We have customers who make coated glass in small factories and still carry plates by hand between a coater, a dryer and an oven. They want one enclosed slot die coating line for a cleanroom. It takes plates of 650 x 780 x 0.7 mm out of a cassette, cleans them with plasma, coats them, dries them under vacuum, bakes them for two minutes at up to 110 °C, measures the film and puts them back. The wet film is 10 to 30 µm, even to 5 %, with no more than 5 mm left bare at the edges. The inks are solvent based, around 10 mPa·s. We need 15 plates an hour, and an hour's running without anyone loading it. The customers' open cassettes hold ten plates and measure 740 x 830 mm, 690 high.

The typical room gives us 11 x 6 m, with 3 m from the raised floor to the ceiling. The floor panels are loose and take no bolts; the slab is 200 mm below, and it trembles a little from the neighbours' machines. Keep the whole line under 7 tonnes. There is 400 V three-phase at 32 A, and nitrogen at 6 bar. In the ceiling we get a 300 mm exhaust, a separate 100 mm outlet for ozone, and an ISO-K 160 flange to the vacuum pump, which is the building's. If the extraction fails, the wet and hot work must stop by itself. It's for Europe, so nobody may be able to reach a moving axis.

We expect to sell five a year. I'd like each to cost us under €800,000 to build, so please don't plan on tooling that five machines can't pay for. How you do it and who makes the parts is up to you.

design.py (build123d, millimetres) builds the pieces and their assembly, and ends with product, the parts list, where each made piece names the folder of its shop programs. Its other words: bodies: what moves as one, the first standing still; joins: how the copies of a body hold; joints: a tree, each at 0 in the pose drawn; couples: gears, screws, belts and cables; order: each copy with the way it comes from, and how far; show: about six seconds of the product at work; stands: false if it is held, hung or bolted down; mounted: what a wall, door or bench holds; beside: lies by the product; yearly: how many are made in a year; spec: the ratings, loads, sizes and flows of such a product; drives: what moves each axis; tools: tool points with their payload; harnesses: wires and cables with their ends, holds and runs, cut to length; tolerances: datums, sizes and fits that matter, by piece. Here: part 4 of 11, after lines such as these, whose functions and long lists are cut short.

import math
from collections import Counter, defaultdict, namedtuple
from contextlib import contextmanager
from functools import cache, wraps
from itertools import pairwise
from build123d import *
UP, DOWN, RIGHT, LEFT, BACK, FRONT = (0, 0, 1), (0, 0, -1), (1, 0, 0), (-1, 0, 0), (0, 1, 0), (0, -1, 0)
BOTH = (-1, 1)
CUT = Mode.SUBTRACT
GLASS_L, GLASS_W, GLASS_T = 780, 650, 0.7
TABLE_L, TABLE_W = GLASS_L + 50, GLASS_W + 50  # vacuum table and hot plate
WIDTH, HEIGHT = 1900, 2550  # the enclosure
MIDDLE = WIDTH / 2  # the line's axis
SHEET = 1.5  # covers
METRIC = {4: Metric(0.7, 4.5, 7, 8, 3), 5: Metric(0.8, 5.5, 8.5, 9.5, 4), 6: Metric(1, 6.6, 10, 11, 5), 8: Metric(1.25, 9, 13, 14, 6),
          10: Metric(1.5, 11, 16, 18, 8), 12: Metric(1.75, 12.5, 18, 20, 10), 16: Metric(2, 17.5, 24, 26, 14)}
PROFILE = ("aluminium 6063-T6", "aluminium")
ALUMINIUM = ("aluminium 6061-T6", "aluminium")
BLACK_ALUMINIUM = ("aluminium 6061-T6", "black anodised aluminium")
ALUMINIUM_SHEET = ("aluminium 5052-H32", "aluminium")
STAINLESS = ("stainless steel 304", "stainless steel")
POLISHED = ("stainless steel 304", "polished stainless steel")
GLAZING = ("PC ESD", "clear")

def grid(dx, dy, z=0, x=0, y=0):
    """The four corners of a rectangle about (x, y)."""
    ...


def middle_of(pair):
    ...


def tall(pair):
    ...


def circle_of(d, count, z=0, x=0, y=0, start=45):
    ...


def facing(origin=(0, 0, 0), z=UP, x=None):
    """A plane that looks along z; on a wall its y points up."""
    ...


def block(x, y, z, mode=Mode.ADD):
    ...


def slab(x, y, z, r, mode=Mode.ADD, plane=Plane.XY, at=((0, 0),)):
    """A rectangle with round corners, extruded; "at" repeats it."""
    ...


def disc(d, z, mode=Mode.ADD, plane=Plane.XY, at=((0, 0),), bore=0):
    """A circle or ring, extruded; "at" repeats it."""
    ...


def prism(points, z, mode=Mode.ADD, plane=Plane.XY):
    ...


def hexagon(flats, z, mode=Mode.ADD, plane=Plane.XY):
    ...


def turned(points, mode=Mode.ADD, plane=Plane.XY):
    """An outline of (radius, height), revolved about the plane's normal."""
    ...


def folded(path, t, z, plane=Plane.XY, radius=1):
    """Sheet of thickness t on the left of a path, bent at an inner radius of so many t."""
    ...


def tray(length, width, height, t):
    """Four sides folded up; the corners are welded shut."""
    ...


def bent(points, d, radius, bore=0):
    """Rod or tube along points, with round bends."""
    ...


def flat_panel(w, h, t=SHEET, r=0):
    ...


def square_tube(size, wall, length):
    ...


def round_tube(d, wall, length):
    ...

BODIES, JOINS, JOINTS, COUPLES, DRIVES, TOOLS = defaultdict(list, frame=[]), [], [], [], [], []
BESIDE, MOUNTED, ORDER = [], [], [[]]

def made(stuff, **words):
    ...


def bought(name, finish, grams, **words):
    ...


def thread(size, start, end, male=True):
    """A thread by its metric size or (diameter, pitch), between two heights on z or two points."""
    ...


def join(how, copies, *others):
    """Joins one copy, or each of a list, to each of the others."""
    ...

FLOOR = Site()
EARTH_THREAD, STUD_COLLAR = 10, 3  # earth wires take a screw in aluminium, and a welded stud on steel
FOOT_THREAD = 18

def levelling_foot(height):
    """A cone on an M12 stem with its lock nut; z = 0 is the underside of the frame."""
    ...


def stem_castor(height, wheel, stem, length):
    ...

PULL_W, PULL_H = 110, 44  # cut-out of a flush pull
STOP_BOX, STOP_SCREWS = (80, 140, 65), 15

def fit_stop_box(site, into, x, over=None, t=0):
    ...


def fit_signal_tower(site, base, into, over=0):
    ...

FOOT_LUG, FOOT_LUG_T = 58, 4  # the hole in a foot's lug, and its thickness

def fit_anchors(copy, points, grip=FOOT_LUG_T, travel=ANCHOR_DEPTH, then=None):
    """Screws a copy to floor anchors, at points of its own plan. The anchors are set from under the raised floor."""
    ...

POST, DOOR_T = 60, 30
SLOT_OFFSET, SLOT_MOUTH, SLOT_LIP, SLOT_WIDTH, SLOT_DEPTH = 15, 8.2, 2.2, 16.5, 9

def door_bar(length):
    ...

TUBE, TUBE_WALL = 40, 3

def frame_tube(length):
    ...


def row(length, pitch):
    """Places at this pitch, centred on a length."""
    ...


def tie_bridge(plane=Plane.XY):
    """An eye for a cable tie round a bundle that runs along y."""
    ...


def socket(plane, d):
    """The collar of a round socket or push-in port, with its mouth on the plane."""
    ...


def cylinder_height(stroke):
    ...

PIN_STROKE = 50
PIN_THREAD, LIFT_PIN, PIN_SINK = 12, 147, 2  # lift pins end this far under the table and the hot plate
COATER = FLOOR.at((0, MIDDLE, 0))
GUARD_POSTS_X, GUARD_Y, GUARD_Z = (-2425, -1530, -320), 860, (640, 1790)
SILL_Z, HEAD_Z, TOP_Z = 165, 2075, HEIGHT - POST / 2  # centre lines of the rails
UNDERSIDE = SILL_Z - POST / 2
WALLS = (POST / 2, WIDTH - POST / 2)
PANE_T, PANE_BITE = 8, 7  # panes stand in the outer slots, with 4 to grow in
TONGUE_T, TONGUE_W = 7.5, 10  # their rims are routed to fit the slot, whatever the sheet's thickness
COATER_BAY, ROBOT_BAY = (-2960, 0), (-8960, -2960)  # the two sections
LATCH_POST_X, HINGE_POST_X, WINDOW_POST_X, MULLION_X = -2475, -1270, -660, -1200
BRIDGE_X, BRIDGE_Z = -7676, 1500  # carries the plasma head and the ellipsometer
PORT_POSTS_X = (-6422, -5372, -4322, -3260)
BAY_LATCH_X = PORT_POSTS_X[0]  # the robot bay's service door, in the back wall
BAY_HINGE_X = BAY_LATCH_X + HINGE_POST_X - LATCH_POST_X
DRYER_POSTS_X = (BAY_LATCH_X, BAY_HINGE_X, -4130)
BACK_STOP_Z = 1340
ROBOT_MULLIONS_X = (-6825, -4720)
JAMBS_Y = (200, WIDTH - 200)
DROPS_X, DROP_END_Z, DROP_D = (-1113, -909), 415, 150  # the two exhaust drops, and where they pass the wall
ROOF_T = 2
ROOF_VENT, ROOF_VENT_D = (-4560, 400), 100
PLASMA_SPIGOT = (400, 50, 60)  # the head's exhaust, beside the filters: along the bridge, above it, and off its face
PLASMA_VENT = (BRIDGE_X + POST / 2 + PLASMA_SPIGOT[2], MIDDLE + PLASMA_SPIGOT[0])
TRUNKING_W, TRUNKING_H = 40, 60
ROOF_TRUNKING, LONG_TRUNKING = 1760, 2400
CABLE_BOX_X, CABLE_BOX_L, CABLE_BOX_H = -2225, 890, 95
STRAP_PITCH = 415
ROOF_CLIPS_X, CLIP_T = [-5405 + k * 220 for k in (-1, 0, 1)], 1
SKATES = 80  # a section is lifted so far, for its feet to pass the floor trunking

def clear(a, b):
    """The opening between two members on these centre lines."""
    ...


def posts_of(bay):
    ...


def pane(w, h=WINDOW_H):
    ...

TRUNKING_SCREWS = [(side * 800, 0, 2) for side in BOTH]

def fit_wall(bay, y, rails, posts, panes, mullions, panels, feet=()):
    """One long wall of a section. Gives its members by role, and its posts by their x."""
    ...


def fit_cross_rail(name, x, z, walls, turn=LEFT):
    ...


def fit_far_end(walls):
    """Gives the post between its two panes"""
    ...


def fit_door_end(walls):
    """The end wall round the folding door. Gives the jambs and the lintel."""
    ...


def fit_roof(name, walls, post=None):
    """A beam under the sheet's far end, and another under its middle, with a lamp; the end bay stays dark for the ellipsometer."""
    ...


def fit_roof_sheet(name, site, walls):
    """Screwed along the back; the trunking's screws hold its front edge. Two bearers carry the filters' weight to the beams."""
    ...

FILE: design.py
def fit_enclosure():
    """Its walls are glazed lying flat; each section is then raised on skates and rolled over its machine, open end first."""
    windows = {LATCH_POST_X: "Latch post", HINGE_POST_X: "Hinge post", WINDOW_POST_X: "Window post"}
    with FLOOR.group("coater section", UP, SKATES, then=(tall(COATER_BAY), 0, 0)):
        coater = [fit_wall(COATER_BAY, y, ("Coater sill", "Coater head rail", "Coater top rail"), windows, ("Latch pane", None, middle, "Corner pane"),
                           {MULLION_X: "Mullion"}, ("Long panel", "Corner panel"), [-2075, posts_of(COATER_BAY)[1]])
                  for y, middle in zip(WALLS, ("Duct pane", "Middle pane"))]
        jambs, lintel = fit_door_end(coater)
        roofs = {"Coater roof": (fit_roof("Coater roof", coater), coater)}
    fit_ioniser()
    uprights = dict.fromkeys(PORT_POSTS_X, "Window post"), dict(zip(DRYER_POSTS_X, ("Latch post", "Hinge post", "Window post")))
    with FLOOR.group("robot section", UP, SKATES, then=(-tall(ROBOT_BAY), 0, 0)):
        line = [fit_wall(ROBOT_BAY, y, ("Bay sill", "Bay head rail", "Bay top rail"), {BRIDGE_X: "Window post", **posts},
                         ("Bridge pane", "Bridge pane", *panes), dict.fromkeys(ROBOT_MULLIONS_X, "Mullion"), ("Robot bay panel", "Robot bay panel", "Long panel"), [-6000, -3160])
                for y, posts, panes in zip(WALLS, uprights, ((None, None, None, "Narrow pane"), (None, "Back pane", None)))]
        end_post = fit_far_end(line)
        bridge = fit_cross_rail("Cross rail", BRIDGE_X, BRIDGE_Z, line)
        for name, out in (("Plasma head", RIGHT), ("Ellipsometer", LEFT)):
            site = FLOOR.at((BRIDGE_X + out[0] * POST / 2, MIDDLE, BRIDGE_Z), out)
            site.screws("M6x20", [(side * 150, 0, 8) for side in BOTH], UP, site.put(name), bridge, 8)
        roofs |= {name: (fit_roof(name, line, post), line) for name, post in (("Vented roof", None), ("End roof", end_post))}
    for number in (9, 10, 12, 13, 14):  # the feet round the robot
        fit_anchors(f"Tall foot-{number}", [(FOOT_LUG, 0)])
    x = COATER_BAY[0]
    for y, a, b in zip(WALLS, coater, line):
        side, through, into = (1, a[x + POST / 2], b[x - POST / 2]) if y < MIDDLE else (-1, b[x - POST / 2], a[x + POST / 2])
        FLOOR.screws("M8x70", [(x + side * POST, y, z) for z in (500, 1900)], (side, 0, 0), through, into, POST, then=(0, side * 100, 0))
    FLOOR.studs("Earth screw", [(BRIDGE_X + 400, POST, SILL_Z)], BACK, line[0]["sill"], 6, EARTH_THREAD)
    run = DuctRun("Plasma head-1", (*PLASMA_VENT, BRIDGE_Z + PLASMA_SPIGOT[1]), UP, ROOF_VENT_D, RIGHT)  # ozone has its own way to the ceiling, apart from solvent vapour
    run.pipe("Vent pipe")
    run.pipe("Vent pipe", last=True)
    sheets = [fit_roof_sheet(name, *where) for name, where in roofs.items()]

    front, back, (joint_x, corner_x) = *coater, posts_of(COATER_BAY)
    edge = FLOOR.at((0, WALLS[0], HEIGHT + ROOF_T))
    for name, x, sheet, wall in zip(("Roof trunking", "Roof trunking", "Long trunking"), (-ROOF_TRUNKING / 2, -4700, -7200), sheets, (front, line[0], line[0])):
        site = edge.at((x, 0, 0))
        site.put(name)
        for x, y, _ in TRUNKING_SCREWS:
            site.hole(sheet, (x, y, 0), DOWN, METRIC[6].clear, ROOF_T)
        site.screws("B5x10", TRUNKING_SCREWS, UP, [], wall["top"], 2 + ROOF_T, travel=TRUNKING_H + 15)
    site = FLOOR.at((joint_x, 0, UNDERSIDE + LONG_TRUNKING / 2), FRONT, UP)
    site.put("Long trunking")
    site.screws("B5x10", TRUNKING_SCREWS, UP, [], front[joint_x], 2, travel=TRUNKING_H + 15)
    site = edge.at((ROBOT_BAY[0] + 290, 0, 0))
    site.screws("B5x10", [(side * 208, 0, 3) for side in BOTH], UP, [site.put("Fan controller"), sheets[2]], line[0]["top"], 3 + ROOF_T)
    box = FLOOR.put("Cable box", (CABLE_BOX_X, 0, HEIGHT + ROOF_T))
    for x in (CABLE_BOX_X + k * STRAP_PITCH for k in (-1, 0, 1)):
        strap = FLOOR.put("Strap", (x, 0, HEIGHT - 20), FRONT)
        for z, into in ((TOP_Z, front["top"]), (HEIGHT + 18, box)):
            FLOOR.screws("B5x10", [(x, -2, z)], FRONT, strap, into, 2)
    for x in ROOF_CLIPS_X:
        FLOOR.screws("B5x10", [(x, -CLIP_T, TOP_Z)], FRONT, FLOOR.put("Roof clip", (x, 0, HEIGHT), way=FRONT, travel=20), line[0]["top"], CLIP_T)
    FLOOR.hole(sheets[0], (corner_x, WALLS[1], HEIGHT + ROOF_T), DOWN, METRIC[12].clear, ROOF_T)
    fit_signal_tower(FLOOR.at((corner_x, WALLS[1], HEIGHT + ROOF_T)), "Tower base", back[corner_x], ROOF_T)
    fit_stop_box(FLOOR.at((LATCH_POST_X - STOP_SCREWS, 0, 1265), FRONT), front[LATCH_POST_X], STOP_SCREWS)
    fit_stop_box(FLOOR.at((LATCH_POST_X - STOP_SCREWS, WIDTH, BACK_STOP_Z), BACK), back[LATCH_POST_X], -STOP_SCREWS)
    site = FLOOR.at((corner_x, 0, 1240), FRONT)
    site.screws("M5x20", [(0, side * 38, 50) for side in BOTH], UP, site.put("Key box"), front[corner_x], 50, 42)
    site = FLOOR.at((0, WALLS[0], 1020), RIGHT)
    pendant = [site.copy("Pendant"), site.copy("Pendant stop")]
    site.step(pendant)
    site.screws("B5x10", [(0, side * 158, 5) for side in BOTH], UP, pendant[0], front[corner_x], 5)
    return front, back, jambs, lintel, line[1]


IONISER_Z, IONISER_SPAN, IONISER_L, IONISER_FOOT = 1455, 700, 530, 4  # over the plate's way into the coater
IONISER_HANGER_Z = (IONISER_Z - 45, HEIGHT - 10)
IONISER_SOCKET = facing((-IONISER_L / 2 - 22, 50, 32), BACK)


@made(ALUMINIUM)
def make_ioniser_hanger():
    return frame_tube(tall(IONISER_HANGER_Z))


@bought("ioniser bar 620 with two swivel end brackets, 24 V 10 W", "#e4e2d8 plastic", 1100)
def make_ioniser():
    """Each end cap has a socket; the far one, for a further bar, is capped."""
    end, z = IONISER_L / 2, IONISER_SOCKET.origin.Z
    with BuildPart() as part:
        slab(48, (z - 16, z + 16), IONISER_L, 8, plane=Plane.YZ)
        slab((-200, 20), 12, (z + 14, z + 16), 2, CUT)  # indicator strip
        disc(14, (22, 36), plane=Plane.XZ, at=[(x, z) for x in row(IONISER_L - 30, 50)])  # emitters
        for side in BOTH:
            axis, top = facing((side * end, 0, z), (side, 0, 0)), facing((side * IONISER_SOCKET.origin.X, 0, z), BACK)
            slab(68, 44, (0, 45), 6, plane=axis)
            turned([(0, 45), (9, 45), (9, 72), (21, 72), (21, 90, 3), (5, 90), (5, 112), (0, 112)], plane=axis)  # trunnion with its clamping knob
            disc(7, (72, 86), plane=axis, at=circle_of(42, 8, start=22.5))
            slab((side * (end + 50), side * (IONISER_SPAN / 2 + 20)), 84, (0, IONISER_FOOT), 3)
            prism([(-30, 0), (30, 0), (16, z + 18, 8), (-16, z + 18, 8)], (side * (end + 50), side * (end + 54)), plane=Plane.YZ)
            hexagon(19, (34, 41), plane=top)
            socket(top.offset(IONISER_SOCKET.origin.Y), 12)
        disc(16, (44, 62), plane=facing((-IONISER_SOCKET.origin.X, 0, z), BACK))
    return part.part


def fit_ioniser():
    """It hangs from the beam between the enclosure's two sections."""
    site = FLOOR.at((COATER_BAY[0] + POST + TUBE, MIDDLE, 0), RIGHT)
    hangers = site.put_all("Ioniser hanger", [(side * IONISER_SPAN / 2, IONISER_HANGER_Z[0], -TUBE / 2) for side in BOTH], BACK, RIGHT, way=UP, travel=100)
    for side, hanger in zip(BOTH, hangers):
        site.screws("B5x10", [(side * IONISER_SPAN / 2 + k * 9, HEIGHT - POST / 2, 0) for k in BOTH], UP, hanger, "Cross rail-2", TUBE, TUBE - TUBE_WALL)
    bar = site.put("Ioniser", (0, IONISER_Z, 0), travel=100)
    for side, hanger in zip(BOTH, hangers):
        site.screws("B5x10", [(side * IONISER_SPAN / 2, IONISER_Z + k * 33, IONISER_FOOT) for k in BOTH], UP, bar, hanger, IONISER_FOOT)


# ---------------------------------------------------------------- doors

DOOR_GAP = 5
DOOR_W = clear(HINGE_POST_X, LATCH_POST_X) - 2 * DOOR_GAP
DOOR_Z = (SILL_Z + POST / 2 + DOOR_GAP, HEAD_Z - POST / 2 - DOOR_GAP)
LEAF_W = 352
CLOSING_GAP = clear(*JAMBS_Y) - 4 * (LEAF_W + DOOR_GAP)
LEAF_Z = (UNDERSIDE, DOOR_Z[1])
DOOR_SWING, LEAF_SWING = 120, 175
HINGE_HEIGHTS = (270, 820, 1390, 1950)
HINGE_AXIS, HINGE_T = 7, 4  # above the face; leaf thickness
KNUCKLE_AXIS = 23  # between two leaves: folded flat, they leave room for handles and bolts
HANDLE_PITCH = 120
GUARD_LOCK_L, GUARD_LOCK_FLANGE, GUARD_LOCK_SCREWS = 100, 6, 70
GUARD_LOCK_SHIFT, GUARD_LOCK_DROP = 150, 15  # above or below the handle; under the lintel, so that the bolt clears the top rail's screw
GUARD_LOCK_LEAD = (-15, 7)  # a cable entry in each end
BOLT_D, BOLT_L, BOLT_COLLAR, BOLT_STUD, BOLT_PLAY, PADLOCK_HOLE = 12, 22, 4, (10, 16), 1.5, 6.5
GUARD_LOCK = "guard lock 1500 N, PL e, spring locked, 24 V 6 W to unlock, with coded bolt, 50 N latch, door stop and escape release"
HINGE_PEG, HINGE_PEGS_Y, HINGE_SCREW_X = (5, 3), (-20, 20), (POST + DOOR_GAP) / 2  # two pegs under each leaf keep it from turning on its screw
HINGE = "profile hinge 90 x 60 with locating pegs and a 120 degree stop"
KNUCKLE = "raised folding door hinge 90 x 60 with locating pegs and a 175 degree stop"


def door_pane(w, z):
    return pane(w - 2 * POST, (z[1] - z[0] - 3 * POST) / 2)


@made(PROFILE)
def make_door_hinge_stile():
    return door_bar(DOOR_Z[1] - DOOR_Z[0])


@made(PROFILE)
def make_door_handle_stile():
    return door_bar(DOOR_Z[1] - DOOR_Z[0])


@made(PROFILE)
def make_door_rail():
    return door_bar(DOOR_W - 2 * POST)


@made(PROFILE)
def make_leaf_hinge_stile():
    return door_bar(LEAF_Z[1] - LEAF_Z[0])


@made(PROFILE)
def make_leaf_handle_stile():
    return door_bar(LEAF_Z[1] - LEAF_Z[0])


@made(PROFILE)
def make_leaf_rail():
    return door_bar(LEAF_W - 2 * POST)


@made(GLAZING)
def make_door_pane():
    return door_pane(DOOR_W, DOOR_Z)


@made(GLAZING)
def make_leaf_pane():
    return door_pane(LEAF_W, LEAF_Z)


@bought(HINGE, "stainless steel", 70)
def make_fixed_hinge_leaf():
    axis = Plane((0, 0, HINGE_AXIS), x_dir=RIGHT, z_dir=FRONT)
    with BuildPart() as part:
        slab((-45, -7), 60, (0, HINGE_T), 2)
        disc(HINGE_PEG[0], (-HINGE_PEG[1], 0), at=[(-HINGE_SCREW_X, y) for y in HINGE_PEGS_Y])
        for side in BOTH:
            block((-10, 0), (side * 15.1, side * 28), (1, HINGE_T))
            disc(13, (side * 15.1, side * 30), plane=axis)
        disc(6, 60, plane=axis)
        block((-16, 0), 21, (0, HINGE_T), CUT)
    return part.part


@bought(HINGE, "stainless steel", 60)
def make_moving_hinge_leaf():
    axis = Plane((0, 0, HINGE_AXIS), x_dir=RIGHT, z_dir=FRONT)
    with BuildPart() as part:
        slab((7, 45), 60, (0, HINGE_T), 2)
        disc(HINGE_PEG[0], (-HINGE_PEG[1], 0), at=[(HINGE_SCREW_X, y) for y in HINGE_PEGS_Y])
        block((0, 10), 30, (1, HINGE_T))
        disc(13, 30, plane=axis)
        prism([(0, 0), (-7, -HINGE_AXIS), (-13, -HINGE_AXIS), (-13, -2), (0, 4)], 20, plane=axis.rotated((0, DOOR_SWING, 0)))  # meets the post when open
        disc(6.1, 30, CUT, axis)
    return part.part


def knuckle_leaf(side, eyes, gaps):
    """A leaf with a rib that carries its eyes; folded, the two ribs' tops meet."""
    axis, slope = Plane((0, 0, KNUCKLE_AXIS), x_dir=RIGHT, z_dir=FRONT), math.tan(math.radians(90 - LEAF_SWING / 2))
    slab((side * 4, side * 45), 60, (0, HINGE_T), 2)
    disc(HINGE_PEG[0], (-HINGE_PEG[1], 0), at=[(side * HINGE_SCREW_X, y) for y in HINGE_PEGS_Y])
    prism([(side * x, z) for x, z in ((4, HINGE_T), (14, HINGE_T), (14, KNUCKLE_AXIS + 14 * slope), (4, KNUCKLE_AXIS + 4 * slope))[::side]], 56, plane=Plane.XZ)
    for reach in gaps:
        disc(14, reach, CUT, axis)
    for reach in eyes:
        disc(13, reach, plane=axis)
    return axis


@bought(KNUCKLE, "stainless steel", 180)
def make_fixed_knuckle_leaf():
    with BuildPart() as part:
        disc(6, 60, plane=knuckle_leaf(-1, [(side * 15.1, side * 30) for side in BOTH], [30.2]))
    return part.part


@bought(KNUCKLE, "stainless steel", 170)
def make_moving_knuckle_leaf():
    with BuildPart() as part:
        disc(6.1, 30, CUT, knuckle_leaf(1, [30], [(side * 15, side * 30) for side in BOTH]))
    return part.part


@bought("bow handle 120, M6", "chrome", 110)
def make_door_handle():
    with BuildPart() as part:
        bent([(0, -HANDLE_PITCH / 2, 0), (0, -HANDLE_PITCH / 2, 38), (0, HANDLE_PITCH / 2, 38), (0, HANDLE_PITCH / 2, 0)], 11, 18)
    return part.part


@bought("sprung gate castor 65, stem M8", "#d8d8d4 plastic", 280, threads=[thread(8, 0, FOOT_THREAD)])
def make_door_castor():
    return stem_castor(UNDERSIDE, 65, 8, FOOT_THREAD)


@bought(GUARD_LOCK, "#b02a20 paint", 420)
def make_guard_lock():
    """Its flange lies on the frame's inner face, and its body behind the shut door. The knob unlocks it from inside, with or without power."""
    reach, (y, z) = POST + DOOR_GAP, GUARD_LOCK_LEAD
    with BuildPart() as part:
        slab(GUARD_LOCK_L, (-reach - 13, GUARD_LOCK_DROP + 8), (0, GUARD_LOCK_FLANGE), 2)
        slab(GUARD_LOCK_L, (-reach - 13, -POST / 2), (DOOR_T + BOLT_COLLAR - POST, 0), 2)
        slab(GUARD_LOCK_L, 20, (0, 2 * z), 0, at=[(0, y)])
        disc(18, (2 * z, 2 * z + 14), at=[(0, y)])
        disc(BOLT_D + 2 * BOLT_PLAY, (DOOR_T - POST, 0), CUT, at=[(0, -reach)])
    return part.part


@bought(GUARD_LOCK, "stainless steel", 40, threads=[thread(BOLT_STUD[0], 0, -BOLT_STUD[1])])
def make_door_bolt():
    """Whoever goes in hangs a padlock in its cross hole: the door then cannot be locked, nor the line started."""
    r, tip = BOLT_D / 2, BOLT_COLLAR + BOLT_L
    with BuildPart() as part:
        disc(BOLT_STUD[0], (-BOLT_STUD[1], 0))
        hexagon(22, (0, BOLT_COLLAR))
        turned([(0, 0), (r, 0), (r, tip - 10), (r - 2, tip - 9), (r - 2, tip - 6), (r, tip - 5), (r, tip - 3), (r - 2, tip), (0, tip)])
        disc(PADLOCK_HOLE, 2 * BOLT_D, CUT, Plane.XZ, [(0, BOLT_COLLAR + 6)])
    return part.part


def fit_hinge(site, kind, body, post, stile, screw="B6x12"):
    """The site lies on the face over the gap, with x toward the door."""
    door = site.at(body=body)
    leaves = [site.copy(f"Fixed {kind} leaf"), door.copy(f"Moving {kind} leaf")]
    site.step(leaves, travel=40)
    for half, side, leaf, into in zip((site, door), BOTH, leaves, (post, stile)):
        for y in HINGE_PEGS_Y:
            half.hole(into, (side * HINGE_SCREW_X, y, 0), DOWN, HINGE_PEG[0] + 0.3, HINGE_PEG[1] + 1)
        half.screws(screw, [(side * HINGE_SCREW_X, 0, HINGE_T)], UP, leaf, into, HINGE_T)


def fit_guard_lock(seat, member, drop, gap):
    """The seat is that of the bolt on the shut door, with y toward the member that carries the lock.
    The lock comes in at the top of the doorway, above the coater's guard, and slides down its post."""
    site = seat.at((0, POST + DOOR_GAP, POST - DOOR_T), body="frame")
    lock, down_post = site.copy("Guard lock"), [] if drop else [(0, 0, GUARD_Z[1] + GUARD_LOCK_L - site.place.position.Z)]
    ORDER[-1].append({"put": [lock], "path": [*down_post, site.way((0, -100, 0)), site.way((0, 0, -400))]})
    site.screws("M5x20", [(side * GUARD_LOCK_SCREWS / 2, drop + gap - DOOR_GAP, GUARD_LOCK_FLANGE) for side in BOTH], UP, lock, member, GUARD_LOCK_FLANGE,
                travel=60 if drop else None, then=(0, -100, 0) if drop else None)
    return lock


def fit_door(name, kind, wall, hand, post, lock_on, heights=HINGE_HEIGHTS, inward=False, handle=True, castor=False, overhead=False, **words):
    """Hangs a glazed door. The wall site lies on the outer face, in the middle of the hinge gap, with y up and z outward;
    the door reaches toward hand * x, and its free stile is turned end for end to suit. Its lock is on the post beside that stile, or overhead on the lintel.
    Gives its site and the free stile."""
    w, (z0, z1) = (DOOR_W, DOOR_Z) if kind == "Door" else (LEAF_W, LEAF_Z)
    face, out = (-DOOR_T, -1) if inward else (0, 1)
    hinges, axis, swing = ("hinge", HINGE_AXIS, DOOR_SWING) if wall.body == "frame" else ("knuckle", KNUCKLE_AXIS, LEAF_SWING)
    door = wall.joint(name, "hinge", (0, z0, face + out * axis), (0, -hand * out, 0), (0, swing), **words)
    near, far, depth = hand * (DOOR_GAP + POST) / 2, hand * (w + (DOOR_GAP - POST) / 2), -DOOR_T / 2
    levels, away, toward = (z0 + POST / 2, middle_of((z0, z1)), z1 - POST / 2), (hand, 0, 0), (-hand, 0, 0)
    hinge, drop = JOINTS[-1], GUARD_LOCK_DROP * overhead
    seat = door.at((far, levels[2] - drop if overhead else levels[1] - hand * GUARD_LOCK_SHIFT, -DOOR_T), DOWN, LEFT if overhead else (0, hand, 0))
    lock = lock_on and fit_guard_lock(seat, lock_on, drop, CLOSING_GAP if inward else DOOR_GAP)
    with door.group(name):
        first = door.put(f"{kind} hinge stile", (near, z0, depth), BACK, away)
        rails = [door.put(f"{kind} rail", (near + hand * POST / 2, z, depth), away, BACK) for z in levels]
        for rail, z in zip(rails, levels):
            door.screws("M8x70", [(near - hand * POST / 2, z, depth)], toward, first, rail, POST, 10)
        for rail, pair in zip(rails, pairwise(levels)):
            join("rests", door.put(f"{kind} pane", (middle_of((near, far)), middle_of(pair) + PANE_BITE - SLOT_DEPTH, depth - TONGUE_T / 2), way=away, travel=w), rail)
        stile = door.put(f"{kind} handle stile", (far, z0 if hand < 0 else z1, depth), (0, -hand, 0), toward, way=away)
        for rail, z in zip(rails, levels):
            door.screws("M8x70", [(far + hand * POST / 2, z, depth)], away, stile, rail, POST, 10)
        if handle:
            grip = door.put("Door handle", (far, levels[1], 0))
            door.screws("M6x30", [(far, levels[1] + side * HANDLE_PITCH / 2, -DOOR_T) for side in BOTH], DOWN, stile, grip, DOOR_T, 8)
        if lock:
            hinge["holds_by"] = [lock, *seat.studs("Door bolt", [(0, 0, 0)], UP, stile, *BOLT_STUD)]
        if castor:
            door.tap(stile, [(far, z0, depth)], BACK, 8, FOOT_THREAD)
            door.put("Door castor", (far, z0, depth), BACK, toward, way=FRONT)
    for z in heights:
        fit_hinge(wall.at((0, z, face), (0, 0, out), away), hinges, door.body, post, first)
    return door, stile


def fit_doors(front, back, jambs, lintel, bay):
    """Gantry and robot run closer behind the doors than the 480 that a hand covers while they stop. So springs keep every door locked,
    and the safety module unlocks it only once all axes stand still with their torque off."""
    gap_x = HINGE_POST_X - (POST + DOOR_GAP) / 2
    for name, members, y, out, hand, heights in (("front door", front, 0, FRONT, -1, HINGE_HEIGHTS), ("back door", back, WIDTH, BACK, 1, HINGE_HEIGHTS[::3])):
        fit_door(name, "Door", FLOOR.at((gap_x, y, 0), out), hand, members[HINGE_POST_X], members[LATCH_POST_X], heights)
    wall, post = FLOOR.at((0, JAMBS_Y[1] - (POST + DOOR_GAP) / 2, 0), RIGHT), jambs[1]
    locks_on = (lintel, None, lintel, jambs[0])  # both knuckles that fold outward, and the closing edge
    firsts = ({}, {"after": {"fold 1": DOOR_SWING, "fold 3": LEAF_SWING, "fold 4": LEAF_SWING}}, {}, {"after": {"fold 3": LEAF_SWING}})  # by hand the leaves fold together, not in turn
    for k, first in enumerate(firsts):
        inward = k % 2 == 1
        door, post = fit_door(f"fold {k + 1}", "Leaf", wall, -1, post, locks_on[k], HINGE_HEIGHTS[::3 if inward else 1], inward, handle=k < 3, castor=inward, overhead=not inward, **first)
        wall = door.at((-LEAF_W - DOOR_GAP, 0, 0))
    fit_door("bay door", "Door", FLOOR.at((BAY_HINGE_X - (POST + DOOR_GAP) / 2, WIDTH, 0), BACK), 1, bay[BAY_HINGE_X], bay[BAY_LATCH_X], HINGE_HEIGHTS[::3])
    for side in BOTH:  # a stop inside the bay, and one outside its door
        fit_stop_box(FLOOR.at((BAY_LATCH_X - STOP_SCREWS, WALLS[1] + side * POST / 2, BACK_STOP_Z), (0, side, 0), (side, 0, 0)), bay[BAY_LATCH_X], side * STOP_SCREWS)


# ---------------------------------------------------------------- side module: rack bay and two cassette ports

BAY = 1050
SIDE_XS, SIDE_YS, SIDE_Z = tuple(-3272 - k * BAY for k in (3, 2, 1, 0)), (-1050, -40), (110, 2060)
SIDE_FRONT, SIDE_MIDDLE, SIDE_DEPTH = SIDE_YS[0] - TUBE / 2, middle_of(SIDE_YS), SIDE_YS[1] - SIDE_YS[0]
BAYS_X = [middle_of(pair) for pair in pairwise(SIDE_XS)]  # far port, near port, rack
SIDE_LEVELS = (SIDE_Z[0] + TUBE / 2, SIDE_Z[1] - TUBE / 2)
DECK_Z, DECK_T, WAIST_Z, TRANSOM_Z = 900, 8, 595, 1450
COVER_WIDTH, COVER_SCREWS = BAY - 4, BAY - 22
LOW_COVER_Z, HIGH_COVER_Z = (140, WAIST_Z - 2), (WAIST_Z + 2, SIDE_Z[1] - 8)
END_WINDOW_H, END_SCREWS = 570, (-470, -160, 160, 470)  # along the end wall's rails
RACK_SCREWS = [680 - k * 172 for k in range(9)]  # down the edge of the rack's panel that the hood leaves free
END_COVER_Z = (160, TRANSOM_Z - END_WINDOW_H - 6)
TOWER_BRACKET_Z = 1935
FAR_COVER_Z = (END_COVER_Z[0], HIGH_COVER_Z[1])
PORT_W, PORT_TOP, NOTCH_W, NOTCH_Z = 820, 1925, 530, 640
PORT_T = 3  # the port panels are narrow frames, and are lifted by their handles
GLAND_AT, GLAND_HOLE, CONDUIT_D = (55 - BAY / 2, DECK_Z - 55 - middle_of(HIGH_COVER_Z)), 22, 14
PORT_HANDLE = ([(0, -90, 0), (0, -90, 45), (0, 90, 45), (0, 90, 0)], 10, 22)  # corners, rod, radius
CONTROL_X, CONTROL_W, CONTROL_H = 15, 450, 300  # cut-outs in the low covers
METER_X, METER_W, METER_H = -365, 200, 340
FOOT_PLATE_T, CASTOR_OFFSET = 12, 190
LUG_W, LUG_L, LUG_HOLE = 60, 115, 85
HOOD_X, HOOD_Z, HOOD_DEPTH = -3870, 640, 165
HOOD = [(450, 0), (450, 1195), (155, 1370), (-155, 1370), (-450, 1195), (-450, 0)]
BRANCH_X, BRANCH_Y, SPIGOT_H, DUCT_WALL = -3910, -1154, 120, 0.8
RACK_POST, RACK_W, RACK_H, RACK_T = 30, 840, 1095, 15  # square in plan
RACK_LEVELS, RACK_TIES = (1150, 1255, 1360, 1530, 1700), (1900, 1980)
RACK_BRACKET, RACK_BRACKET_T = [(-15, 28, 3), (-15, -40, 3), (20, -40, 3), (50, -15, 8), (95, -15, 3), (95, 12, 3), (36, 12, 8), (20, 28, 3)], 3  # about the middle of post and rail
SHOULDER_D, SHOULDER_L, SHOULDER_THREAD, SHOULDER_PLAY = 8, 25, (6, 11), 0.5  # the hot plate's screws, and the play under their heads
HOT_PLATE_T, HOT_GAP, MAT_T, CRADLE_T = 25, SHOULDER_L - SHOULDER_PLAY, 8, 8
HOT_PLATE_Z = DECK_Z + DECK_T + LIFT_PIN + PIN_SINK - PIN_STROKE
CRADLE_Z = HOT_PLATE_Z - HOT_PLATE_T - HOT_GAP - cylinder_height(PIN_STROKE)
REST_PINS, HOT_PINS, PLATE_EARTH = grid(370, 440), grid(370, 400), (0, -90)
EDGE_PINS = [(math.copysign(GLASS_W / 2 - 25, x), y, z) for x, y, z in REST_PINS]
CASSETTE_W, CASSETTE_L, CASSETTE_H, LOCATOR_H = 740, 830, 690, 60
NICHE_W, NICHE_Z, NICHE_DEPTH = NOTCH_W + 30, (NOTCH_Z - 10, DECK_Z), 170  # the box that closes a port's notch
BLOCK_W, BLOCK_DEPTH, BLOCK_FOOT = 90, 55, (140, 13)  # a positioning unit: a block, and on its face a guide with a lead-in
GUIDE_W, GUIDE_T, GUIDE_H, GUIDE_PLAY = 50, 20, 85, 0.5
COMB_AT, COMB_OVERLAP, FINGER_Z = (-430, 370), 20, 38  # at the cassette's far corner, where the plates stand out past their ledges
CURTAINS_AT = [(side * (PORT_W / 2 + 30), -CASSETTE_L / 2 - GUIDE_T - 15) for side in BOTH]  # the beams pass in front of the cassette's guides
SHIELD_T, INSULATOR_W, INSULATOR_CIRCLE = 6, 24, 420
INSULATOR_T, INSULATORS = HOT_GAP - SHIELD_T, circle_of(INSULATOR_CIRCLE, 3, start=90)
GROWTH_SLOT, HOT_PIN_HOLE = (SHOULDER_D + 4, SHOULDER_D + 0.2), 14  # at 130 C the plate has grown by 0.55 at its screws and 0.7 at the pins
SHIELD_DOWELS = [(66, -24, 0)]  # one dowel sets its place, and the two screws its turn
DECK_STUD = (16, 12)  # the ports' sensors are plugged from under the deck
SENSOR_FOOT, SENSOR_FOOT_T, SENSOR_SCREWS, SENSOR_SLOT = (50, 90), 8, [(0, side * 34) for side in BOTH], 13  # the slots let a column be aimed 5 degrees each way
HOOD_PROBE_Z = HOOD_Z + HOOD[2][1] - 25  # the flow switch under the hood's spigot
STATION_W, STATION_H, STATION_D = 200, 310, 120
STATION_KEYS = [(-10, 95), (-35, 25), (35, 25), (-10, -45), (-35, -115), (35, -115)]
STATION = "push button station, six 22 mm buttons, 24 V"
CONTROLLER = "temperature control panel: two controllers, limiter, switch and lamp, 230 V"


@made(STAINLESS)
def make_side_end_post():
    return frame_tube(tall(SIDE_Z))


@made(STAINLESS)
def make_side_middle_post():
    return frame_tube(tall(SIDE_Z))


@made(STAINLESS)
def make_side_long_rail():
    return frame_tube(BAY - TUBE)


@made(STAINLESS)
def make_side_cross_rail():
    return frame_tube(SIDE_DEPTH - TUBE)


@made(STAINLESS)
def make_foot_plate():
    return flat_panel((-TUBE / 2, CASTOR_OFFSET + 30), TUBE, FOOT_PLATE_T, 3)


@made(STAINLESS)
def make_port_deck():
    return flat_panel(COVER_WIDTH, SIDE_DEPTH - TUBE - 2, DECK_T)


@made(STAINLESS)
def make_rack_partition():
    """Keeps hands at the near port from the hot plate, and heat and fumes from the cassette"""
    return flat_panel(SIDE_DEPTH - TUBE, (0, SIDE_Z[1] - DECK_Z - DECK_T - 2))


@made(STAINLESS)
def make_tapped_lug():
    """Welded to a frame, it takes a foot or a signal tower."""
    return flat_panel(LUG_W, (-LUG_L, 0), FOOT_PLATE_T, 3)


@made(STAINLESS)
def make_rack_post():
    return square_tube(RACK_POST, TUBE_WALL, RACK_H)


@made(STAINLESS)
def make_rack_rail():
    return square_tube(RACK_POST, 2, RACK_W - RACK_POST)


@made(STAINLESS)
def make_rack_bracket():
    with BuildPart() as part:
        prism(RACK_BRACKET, RACK_BRACKET_T)
    return part.part


@made(POLISHED)
def make_hood_spigot():
    return round_tube(DROP_D, DUCT_WALL, SPIGOT_H)


@made(GLAZING)
def make_end_window():
    return flat_panel(SIDE_DEPTH + TUBE - 4, END_WINDOW_H, 5, 4)


FLOOR_PLATE_T = 3


@bought("levelling foot M12 x 110, base 64, on a floor plate 140 x 140", "stainless steel", 690, threads=[thread(12, 0, FOOT_THREAD)])
def make_plated_foot():
    high = SIDE_Z[0] - FOOT_PLATE_T
    with BuildPart() as part:
        add(levelling_foot(high - FLOOR_PLATE_T))
        slab(140, 140, (-high, FLOOR_PLATE_T - high), 4)
    return part.part


@bought("swivel castor 75, stem M12", "#26272a plastic", 450, threads=[thread(12, 0, FOOT_PLATE_T - 0.5)])
def make_side_castor():
    return stem_castor(SIDE_Z[0] - FOOT_PLATE_T, 75, 12, FOOT_PLATE_T - 0.5)


@made(ALUMINIUM_SHEET)
def make_heat_shield():
    """Carries the hot plate on three insulators; left bright, it throws the heat back from the cylinder and its hoses"""
    with BuildPart() as part:
        slab(TABLE_W, TABLE_L, (0, SHIELD_T), 10)
        disc(HOT_PIN_HOLE + 2, (0, SHIELD_T), CUT, at=HOT_PINS)
        with BuildSketch():
            with PolarLocations(INSULATOR_CIRCLE / 2, 3, 90):
                SlotOverall(*GROWTH_SLOT)  # the plate grows along them, and its middle stays put
        extrude(amount=SHIELD_T, mode=CUT)
        slab(150, (-150, -45), (0, SHIELD_T), 10, CUT)  # for the mat's leads and the earth wire
    return part.part


@made(POLISHED)
def make_rack_shield():
    """Under the lowest level: it keeps the hot plate's heat from the plates that cool above it"""
    return flat_panel(RACK_W - RACK_POST - 4, RACK_W + RACK_POST, SHEET, 3)


@made(STAINLESS)
def make_rack_deck():
    with BuildPart() as part:
        add(flat_panel(COVER_WIDTH, SIDE_DEPTH - TUBE - 2, DECK_T))
        slab(180, (-160, 65), (0, DECK_T), 6, CUT)
    return part.part


@made(STAINLESS)
def make_cylinder_cradle():
    high = DECK_Z - CRADLE_Z
    with BuildPart() as part:
        folded([(180, high), (110, high), (110, 0), (-110, 0), (-110, high), (-180, high)], CRADLE_T, 160, Plane.XZ, radius=2)
    return part.part


SIDE_FILTERS = [(x + 205 - BAYS_X[1], -55) for x in BAYS_X]
SIDE_FILTER_SCREWS = [(side * 260, 0, -SHEET) for side in BOTH]  # from under the roof into each unit's flange


@made(STAINLESS)
def make_side_roof():
    with BuildPart() as part:
        slab(3 * BAY + 20, SIDE_DEPTH + 20, (0, SHEET), 3)
        slab(490, 510, (0, SHEET), 10, CUT, at=SIDE_FILTERS)
    return part.part


@bought("fan filter unit 550 x 570, U15, 230 V 60 W", "stainless steel", 9000)
def make_side_filter():
    with BuildPart() as part:
        slab(550, 570, (0, 40), 2)
        slab(540, 560, (40, 122), 2)
        slab(480, 500, (0, 5), 0, CUT)
        disc(260, (100, 122), CUT, bore=90)
        block((130, 200), (-284, -280), (55, 105))  # speed control
        disc(20, (280, 310), plane=Plane.XZ, at=[(20, 65)])
    return part.part


def cover(w, h, pulls, opening=None):
    with BuildPart() as part:
        slab(w, h, (0, SHEET), 6)
        slab(PULL_W, PULL_H, (0, SHEET), 2, CUT, at=pulls)
        if opening:
            slab(*opening[1:], (0, SHEET), 4, CUT, at=[(opening[0], 0)])
    return part.part


COVER_PULLS = {"Meter cover": [(-20, 120), (295, 120)], "Port cover": [(-175, 115), (175, 115)], "Control cover": [(-385, 110), (385, 110)], "End cover": [(-250, 158), (250, 158)]}


@made(POLISHED)
def make_meter_cover():
    return cover(COVER_WIDTH, tall(LOW_COVER_Z), COVER_PULLS["Meter cover"], (METER_X, METER_W, METER_H))


@made(POLISHED)
def make_port_cover():
    return cover(COVER_WIDTH, tall(LOW_COVER_Z), COVER_PULLS["Port cover"])


@made(POLISHED)
def make_control_cover():
    return cover(COVER_WIDTH, tall(LOW_COVER_Z), COVER_PULLS["Control cover"], (CONTROL_X, CONTROL_W, CONTROL_H))


@made(POLISHED)
def make_end_cover():
    return cover(SIDE_DEPTH + TUBE - 4, tall(END_COVER_Z), COVER_PULLS["End cover"])

@made(POLISHED)
def make_far_end_cover():
    z = TOWER_BRACKET_Z - middle_of(FAR_COVER_Z)
    with BuildPart() as part:
        slab(SIDE_DEPTH + TUBE - 4, tall(FAR_COVER_Z), (0, SHEET), 6)
        slab(TUBE + LUG_W + 8, (z - 4, z + FOOT_PLATE_T + 4), (0, SHEET), 3, CUT, at=[((SIDE_DEPTH + TUBE) / 2, 0)])
    return part.part


@made(POLISHED)
def make_port_panel():
    half = [(NOTCH_W / 2, NOTCH_Z, 40), (NOTCH_W / 2, DECK_Z, 6), (PORT_W / 2, DECK_Z, 10), (PORT_W / 2, PORT_TOP, 10)]
    with BuildPart() as part:
        slab(COVER_WIDTH, tall(HIGH_COVER_Z), (0, PORT_T), 6)
        prism([(side * x, z - middle_of(HIGH_COVER_Z), r) for side in BOTH for x, z, r in half[::side]], (0, PORT_T), CUT)
        disc(GLAND_HOLE, (0, PORT_T), CUT, at=[GLAND_AT])
    return part.part


@bought("snap-in cable gland for conduit 10, hole 22", "#18181a plastic", 8, material="PA6")
def make_conduit_gland():
    r, bore = GLAND_HOLE / 2 - 0.1, CONDUIT_D / 2
    with BuildPart() as part:
        turned([(bore, -10), (r, -10), (r, 0), (14, 0), (14, 3), (r, 3), (r, 16, 2), (bore, 16)])
        barbs(GLAND_HOLE, PORT_T, 3)
        disc(CONDUIT_D, (-10, 0), CUT)
    return part.part


@made(POLISHED)
def make_rack_panel():
    with BuildPart() as part:
        slab(COVER_WIDTH, tall(HIGH_COVER_Z), (0, SHEET), 6)
        slab(640, 24, (0, SHEET), 11, CUT, at=[(HOOD_X - BAYS_X[2], z + 45 - middle_of(HIGH_COVER_Z)) for z in (HOT_PLATE_Z, *RACK_LEVELS)])
    return part.part


@made(POLISHED)
def make_port_handle():
    with BuildPart() as part:
        bent(*PORT_HANDLE)
    return part.part


@made(POLISHED)
def make_hood_rim():
    with BuildPart() as part:
        folded(HOOD, SHEET, (0, HOOD_DEPTH), Plane.XZ)
        disc(DROP_D - 2 * DUCT_WALL, (HOOD[2][1] - SHEET, HOOD[2][1]), CUT, at=[(BRANCH_X - HOOD_X, BRANCH_Y - SIDE_FRONT + SHEET)])
    return part.part


@made(POLISHED)
def make_hood_front():
    """Its lower edge is folded back as the hood's floor."""
    with BuildPart() as part:
        prism([(x, max(z, 2 * SHEET)) for x, z in HOOD], (0, SHEET))
        folded([(4 * SHEET, SHEET), (0, SHEET), (0, -HOOD_DEPTH)], SHEET, 2 * (HOOD[0][0] - SHEET), Plane.YZ)
    return part.part


@bought(CONTROLLER, "#18181a plastic", 2500)
def make_control_bezel():
    with BuildPart() as part:
        slab(CONTROL_W + 40, CONTROL_H + 40, (0, 14), 3)
        slab(CONTROL_W - 2, CONTROL_H - 2, (-120, 0), 4)
        tie_bridge(facing((0, -20, -120), DOWN))
        block(CONTROL_W - 10, CONTROL_H - 4, (6, 9), CUT)
        block(CONTROL_W - 16, CONTROL_H - 10, (9, 14), CUT)
    return part.part


@bought(CONTROLLER, "#a9aaa5 paint", 1500)
def make_control_face():
    with BuildPart() as part:
        block(CONTROL_W - 10, CONTROL_H - 4, (6, 9))
        slab(96, 96, (9, 19), 3, at=[(-145, 60), (-15, 60)])
        slab(76, 40, (17, 19), 1, CUT, at=[(-145, 78), (-15, 78)])
        slab(96, 110, (9, 15), 3, at=[(105, -80)])
        disc(30, (9, 30), at=[(65, 95), (155, 70)])
    return part.part


@bought("block of six flow meters with needle valves", "#3c3e42 plastic", 1400)
def make_flow_meters():
    with BuildPart() as part:
        block(METER_W + 30, METER_H + 40, (-45, 0))
        block(METER_W, METER_H, (-35, 0), CUT)
        disc(26, (-35, -8), at=[(x, y) for x in (-45, 45) for y in (-110, 0, 110)])
    return part.part


@bought(STATION, "#cfcec8 paint", 1800)
def make_button_station():
    with BuildPart() as part:
        slab(STATION_W, STATION_H, (0, STATION_D), 4)
        block(110, 260, (STATION_D - 24, STATION_D - 4), CUT)
        disc(22, (STATION_D - 4, STATION_D), CUT, at=STATION_KEYS)
    return part.part


@bought(STATION, "#18181a plastic", 180)
def make_dark_keys():
    with BuildPart() as part:
        block(110, 260, (-24, -4))  # contact blocks
        for d, z in ((22, (-4, 0)), (30, (0, 9)), (24, (9, 14))):
            disc(d, z, at=STATION_KEYS)
    return part.part


@made(STAINLESS)
def make_rack_level():
    """It lies on two rails, between the posts."""
    w, bar, (_, y, _) = RACK_W - RACK_POST, 24, REST_PINS[-1]
    with BuildPart() as part:
        slab(RACK_W, w - 4, (-RACK_T, 0), 3)
        for opening in ((bar / 2 - y, y - bar / 2), *((side * (y + bar / 2), side * (w / 2 - bar)) for side in BOTH)):
            slab(w - 2 * bar, opening, (-RACK_T, 0), 10, CUT)
    return part.part


@made(("aluminium tooling plate", "aluminium"))
def make_hot_plate():
    with BuildPart() as part:
        slab(TABLE_W, TABLE_L, (-HOT_PLATE_T, 0), 10)
        disc(HOT_PIN_HOLE, (-HOT_PLATE_T, 0), CUT, at=HOT_PINS)
    return part.part


@bought("silicone heater mat 230 V 2500 W with sponge backing, sensor, thermostat and thermal fuse", "#a8452c rubber", 2100)
def make_heater_mat():
    with BuildPart() as part:
        block(GLASS_W, GLASS_L, (-MAT_T, 0))
        slab(INSULATOR_W + 6, INSULATOR_W + 6, (-MAT_T, 0), 6, CUT, at=INSULATORS)
        disc(20, (-MAT_T, 0), CUT, at=HOT_PINS)
        slab(30, (-50, 15), (-MAT_T, 0), 10, CUT, at=[PLATE_EARTH])
    return part.part


@made(("G10 laminate", "#a9b58a plastic"))
def make_insulator():
    return flat_panel(INSULATOR_W, INSULATOR_W, INSULATOR_T, 4)


@bought("shoulder screw ISO 7379 8 x 25, M6, A2", "stainless steel", 17, threads=[thread(SHOULDER_THREAD[0], 0, -SHOULDER_THREAD[1])])
def make_shoulder_screw():
    top = SHOULDER_L + 5.5
    with BuildPart() as part:
        for d, z in ((SHOULDER_THREAD[0], (-SHOULDER_THREAD[1], 0)), (SHOULDER_D, (0, SHOULDER_L)), (13, (SHOULDER_L, top))):
            disc(d, z)
        hexagon(4, (top - 3.3, top), CUT)
    return part.part


@made(BLACK_ALUMINIUM)
def make_cassette_block():
    w, t = BLOCK_FOOT
    half = [(w / 2, 0, 0), (w / 2, t, 0), (BLOCK_W / 2, t, 9), (BLOCK_W / 2, LOCATOR_H, 4)]
    with BuildPart() as part:
        prism([(side * x, y, r) for side in (1, -1) for x, y, r in half[::side]], (-BLOCK_DEPTH, 0))
    return part.part


@made(("acetal (POM)", "#eeece2 plastic"))
def make_cassette_guide():
    with BuildPart() as part:
        prism([(0, 0), (GUIDE_T, 0), (GUIDE_T, GUIDE_H, 4), (GUIDE_T / 2, GUIDE_H), (0, LOCATOR_H + 7)], GUIDE_W)
    return part.part


POSITIONERS = [(side * (CASSETTE_W / 2 + GUIDE_PLAY), y, (side, 0, 0)) for side in BOTH for y in (-290, 200)]  # place, and the way out
POSITIONERS += [(x, side * (CASSETTE_L / 2 + GUIDE_PLAY), (0, side, 0)) for side, xs in ((-1, (-270, 0, 270)), (1, (0,))) for x in xs]
SLOT_HEIGHTS = range(110, CASSETTE_H - 50, 55)


@bought("open cassette for ten plates 650 x 780", "#2b2c30 plastic", 14000, prop=True)
def make_cassette():
    with BuildPart() as part:
        for z in ((0, 20), (CASSETTE_H - 20, CASSETTE_H)):
            slab(CASSETTE_W, CASSETTE_L, z, 10)
            slab(CASSETTE_W - 120, CASSETTE_L - 140, z, 20, CUT)
        with Locations((0, 0, CASSETTE_H / 2)), GridLocations(CASSETTE_W - 40, 330, 2, 3):
            Box(30, 30, CASSETTE_H - 40)
        with Locations(*[(0, 0, z) for z in SLOT_HEIGHTS]), GridLocations(CASSETTE_W - 110, 0, 2, 1):
            Box(50, 680, 6)
    return part.part


@made(STAINLESS)
def make_port_niche():
    """The loading cart's nose goes in here, and nobody gets past it under the deck."""
    with BuildPart() as part:
        tray(NICHE_W, tall(NICHE_Z), NICHE_DEPTH, SHEET)
    return part.part


def sensor_foot():
    slab(*SENSOR_FOOT, (0, SENSOR_FOOT_T), 5)
    slab(SENSOR_SLOT, METRIC[6].clear, (0, SENSOR_FOOT_T), 3, CUT, at=SENSOR_SCREWS)
    disc(DECK_STUD[0], (-DECK_STUD[1], 0))


@bought("comb sensor that maps ten slots, on a slotted foot, socket underneath, 24 V 4 W", "#b9bab5 paint", 1000)
def make_mapping_comb():
    """As the cassette is pushed in, each plate's corner comes between two fingers, with room to be lifted 30."""
    with BuildPart() as part:
        sensor_foot()
        block(40, 40, (0, LOCATOR_H + CASSETTE_H))
        with Locations(*[(0, 0, LOCATOR_H + z + FINGER_Z) for z in (SLOT_HEIGHTS.start - SLOT_HEIGHTS.step, *SLOT_HEIGHTS)]):
            Box(COMB_OVERLAP - COMB_AT[0] - GLASS_W / 2, 24, 8, align=(Align.MIN, Align.CENTER, Align.CENTER))
    return part.part


# While a curtain is broken, the safety module keeps the fork in the aisle, 1275 behind it; all axes stop within 0.3 s, which needs 1600 x 0.3 + 130 = 610.
# Inside a port the fork runs at a safely limited 250 mm/s.
@bought("safety light curtain column 1000, on a slotted foot, socket underneath, 24 V 5 W", "aluminium", 1200)
def make_light_curtain():
    with BuildPart() as part:
        sensor_foot()
        slab(30, 30, (0, PORT_TOP - DECK_Z), 5)
    return part.part
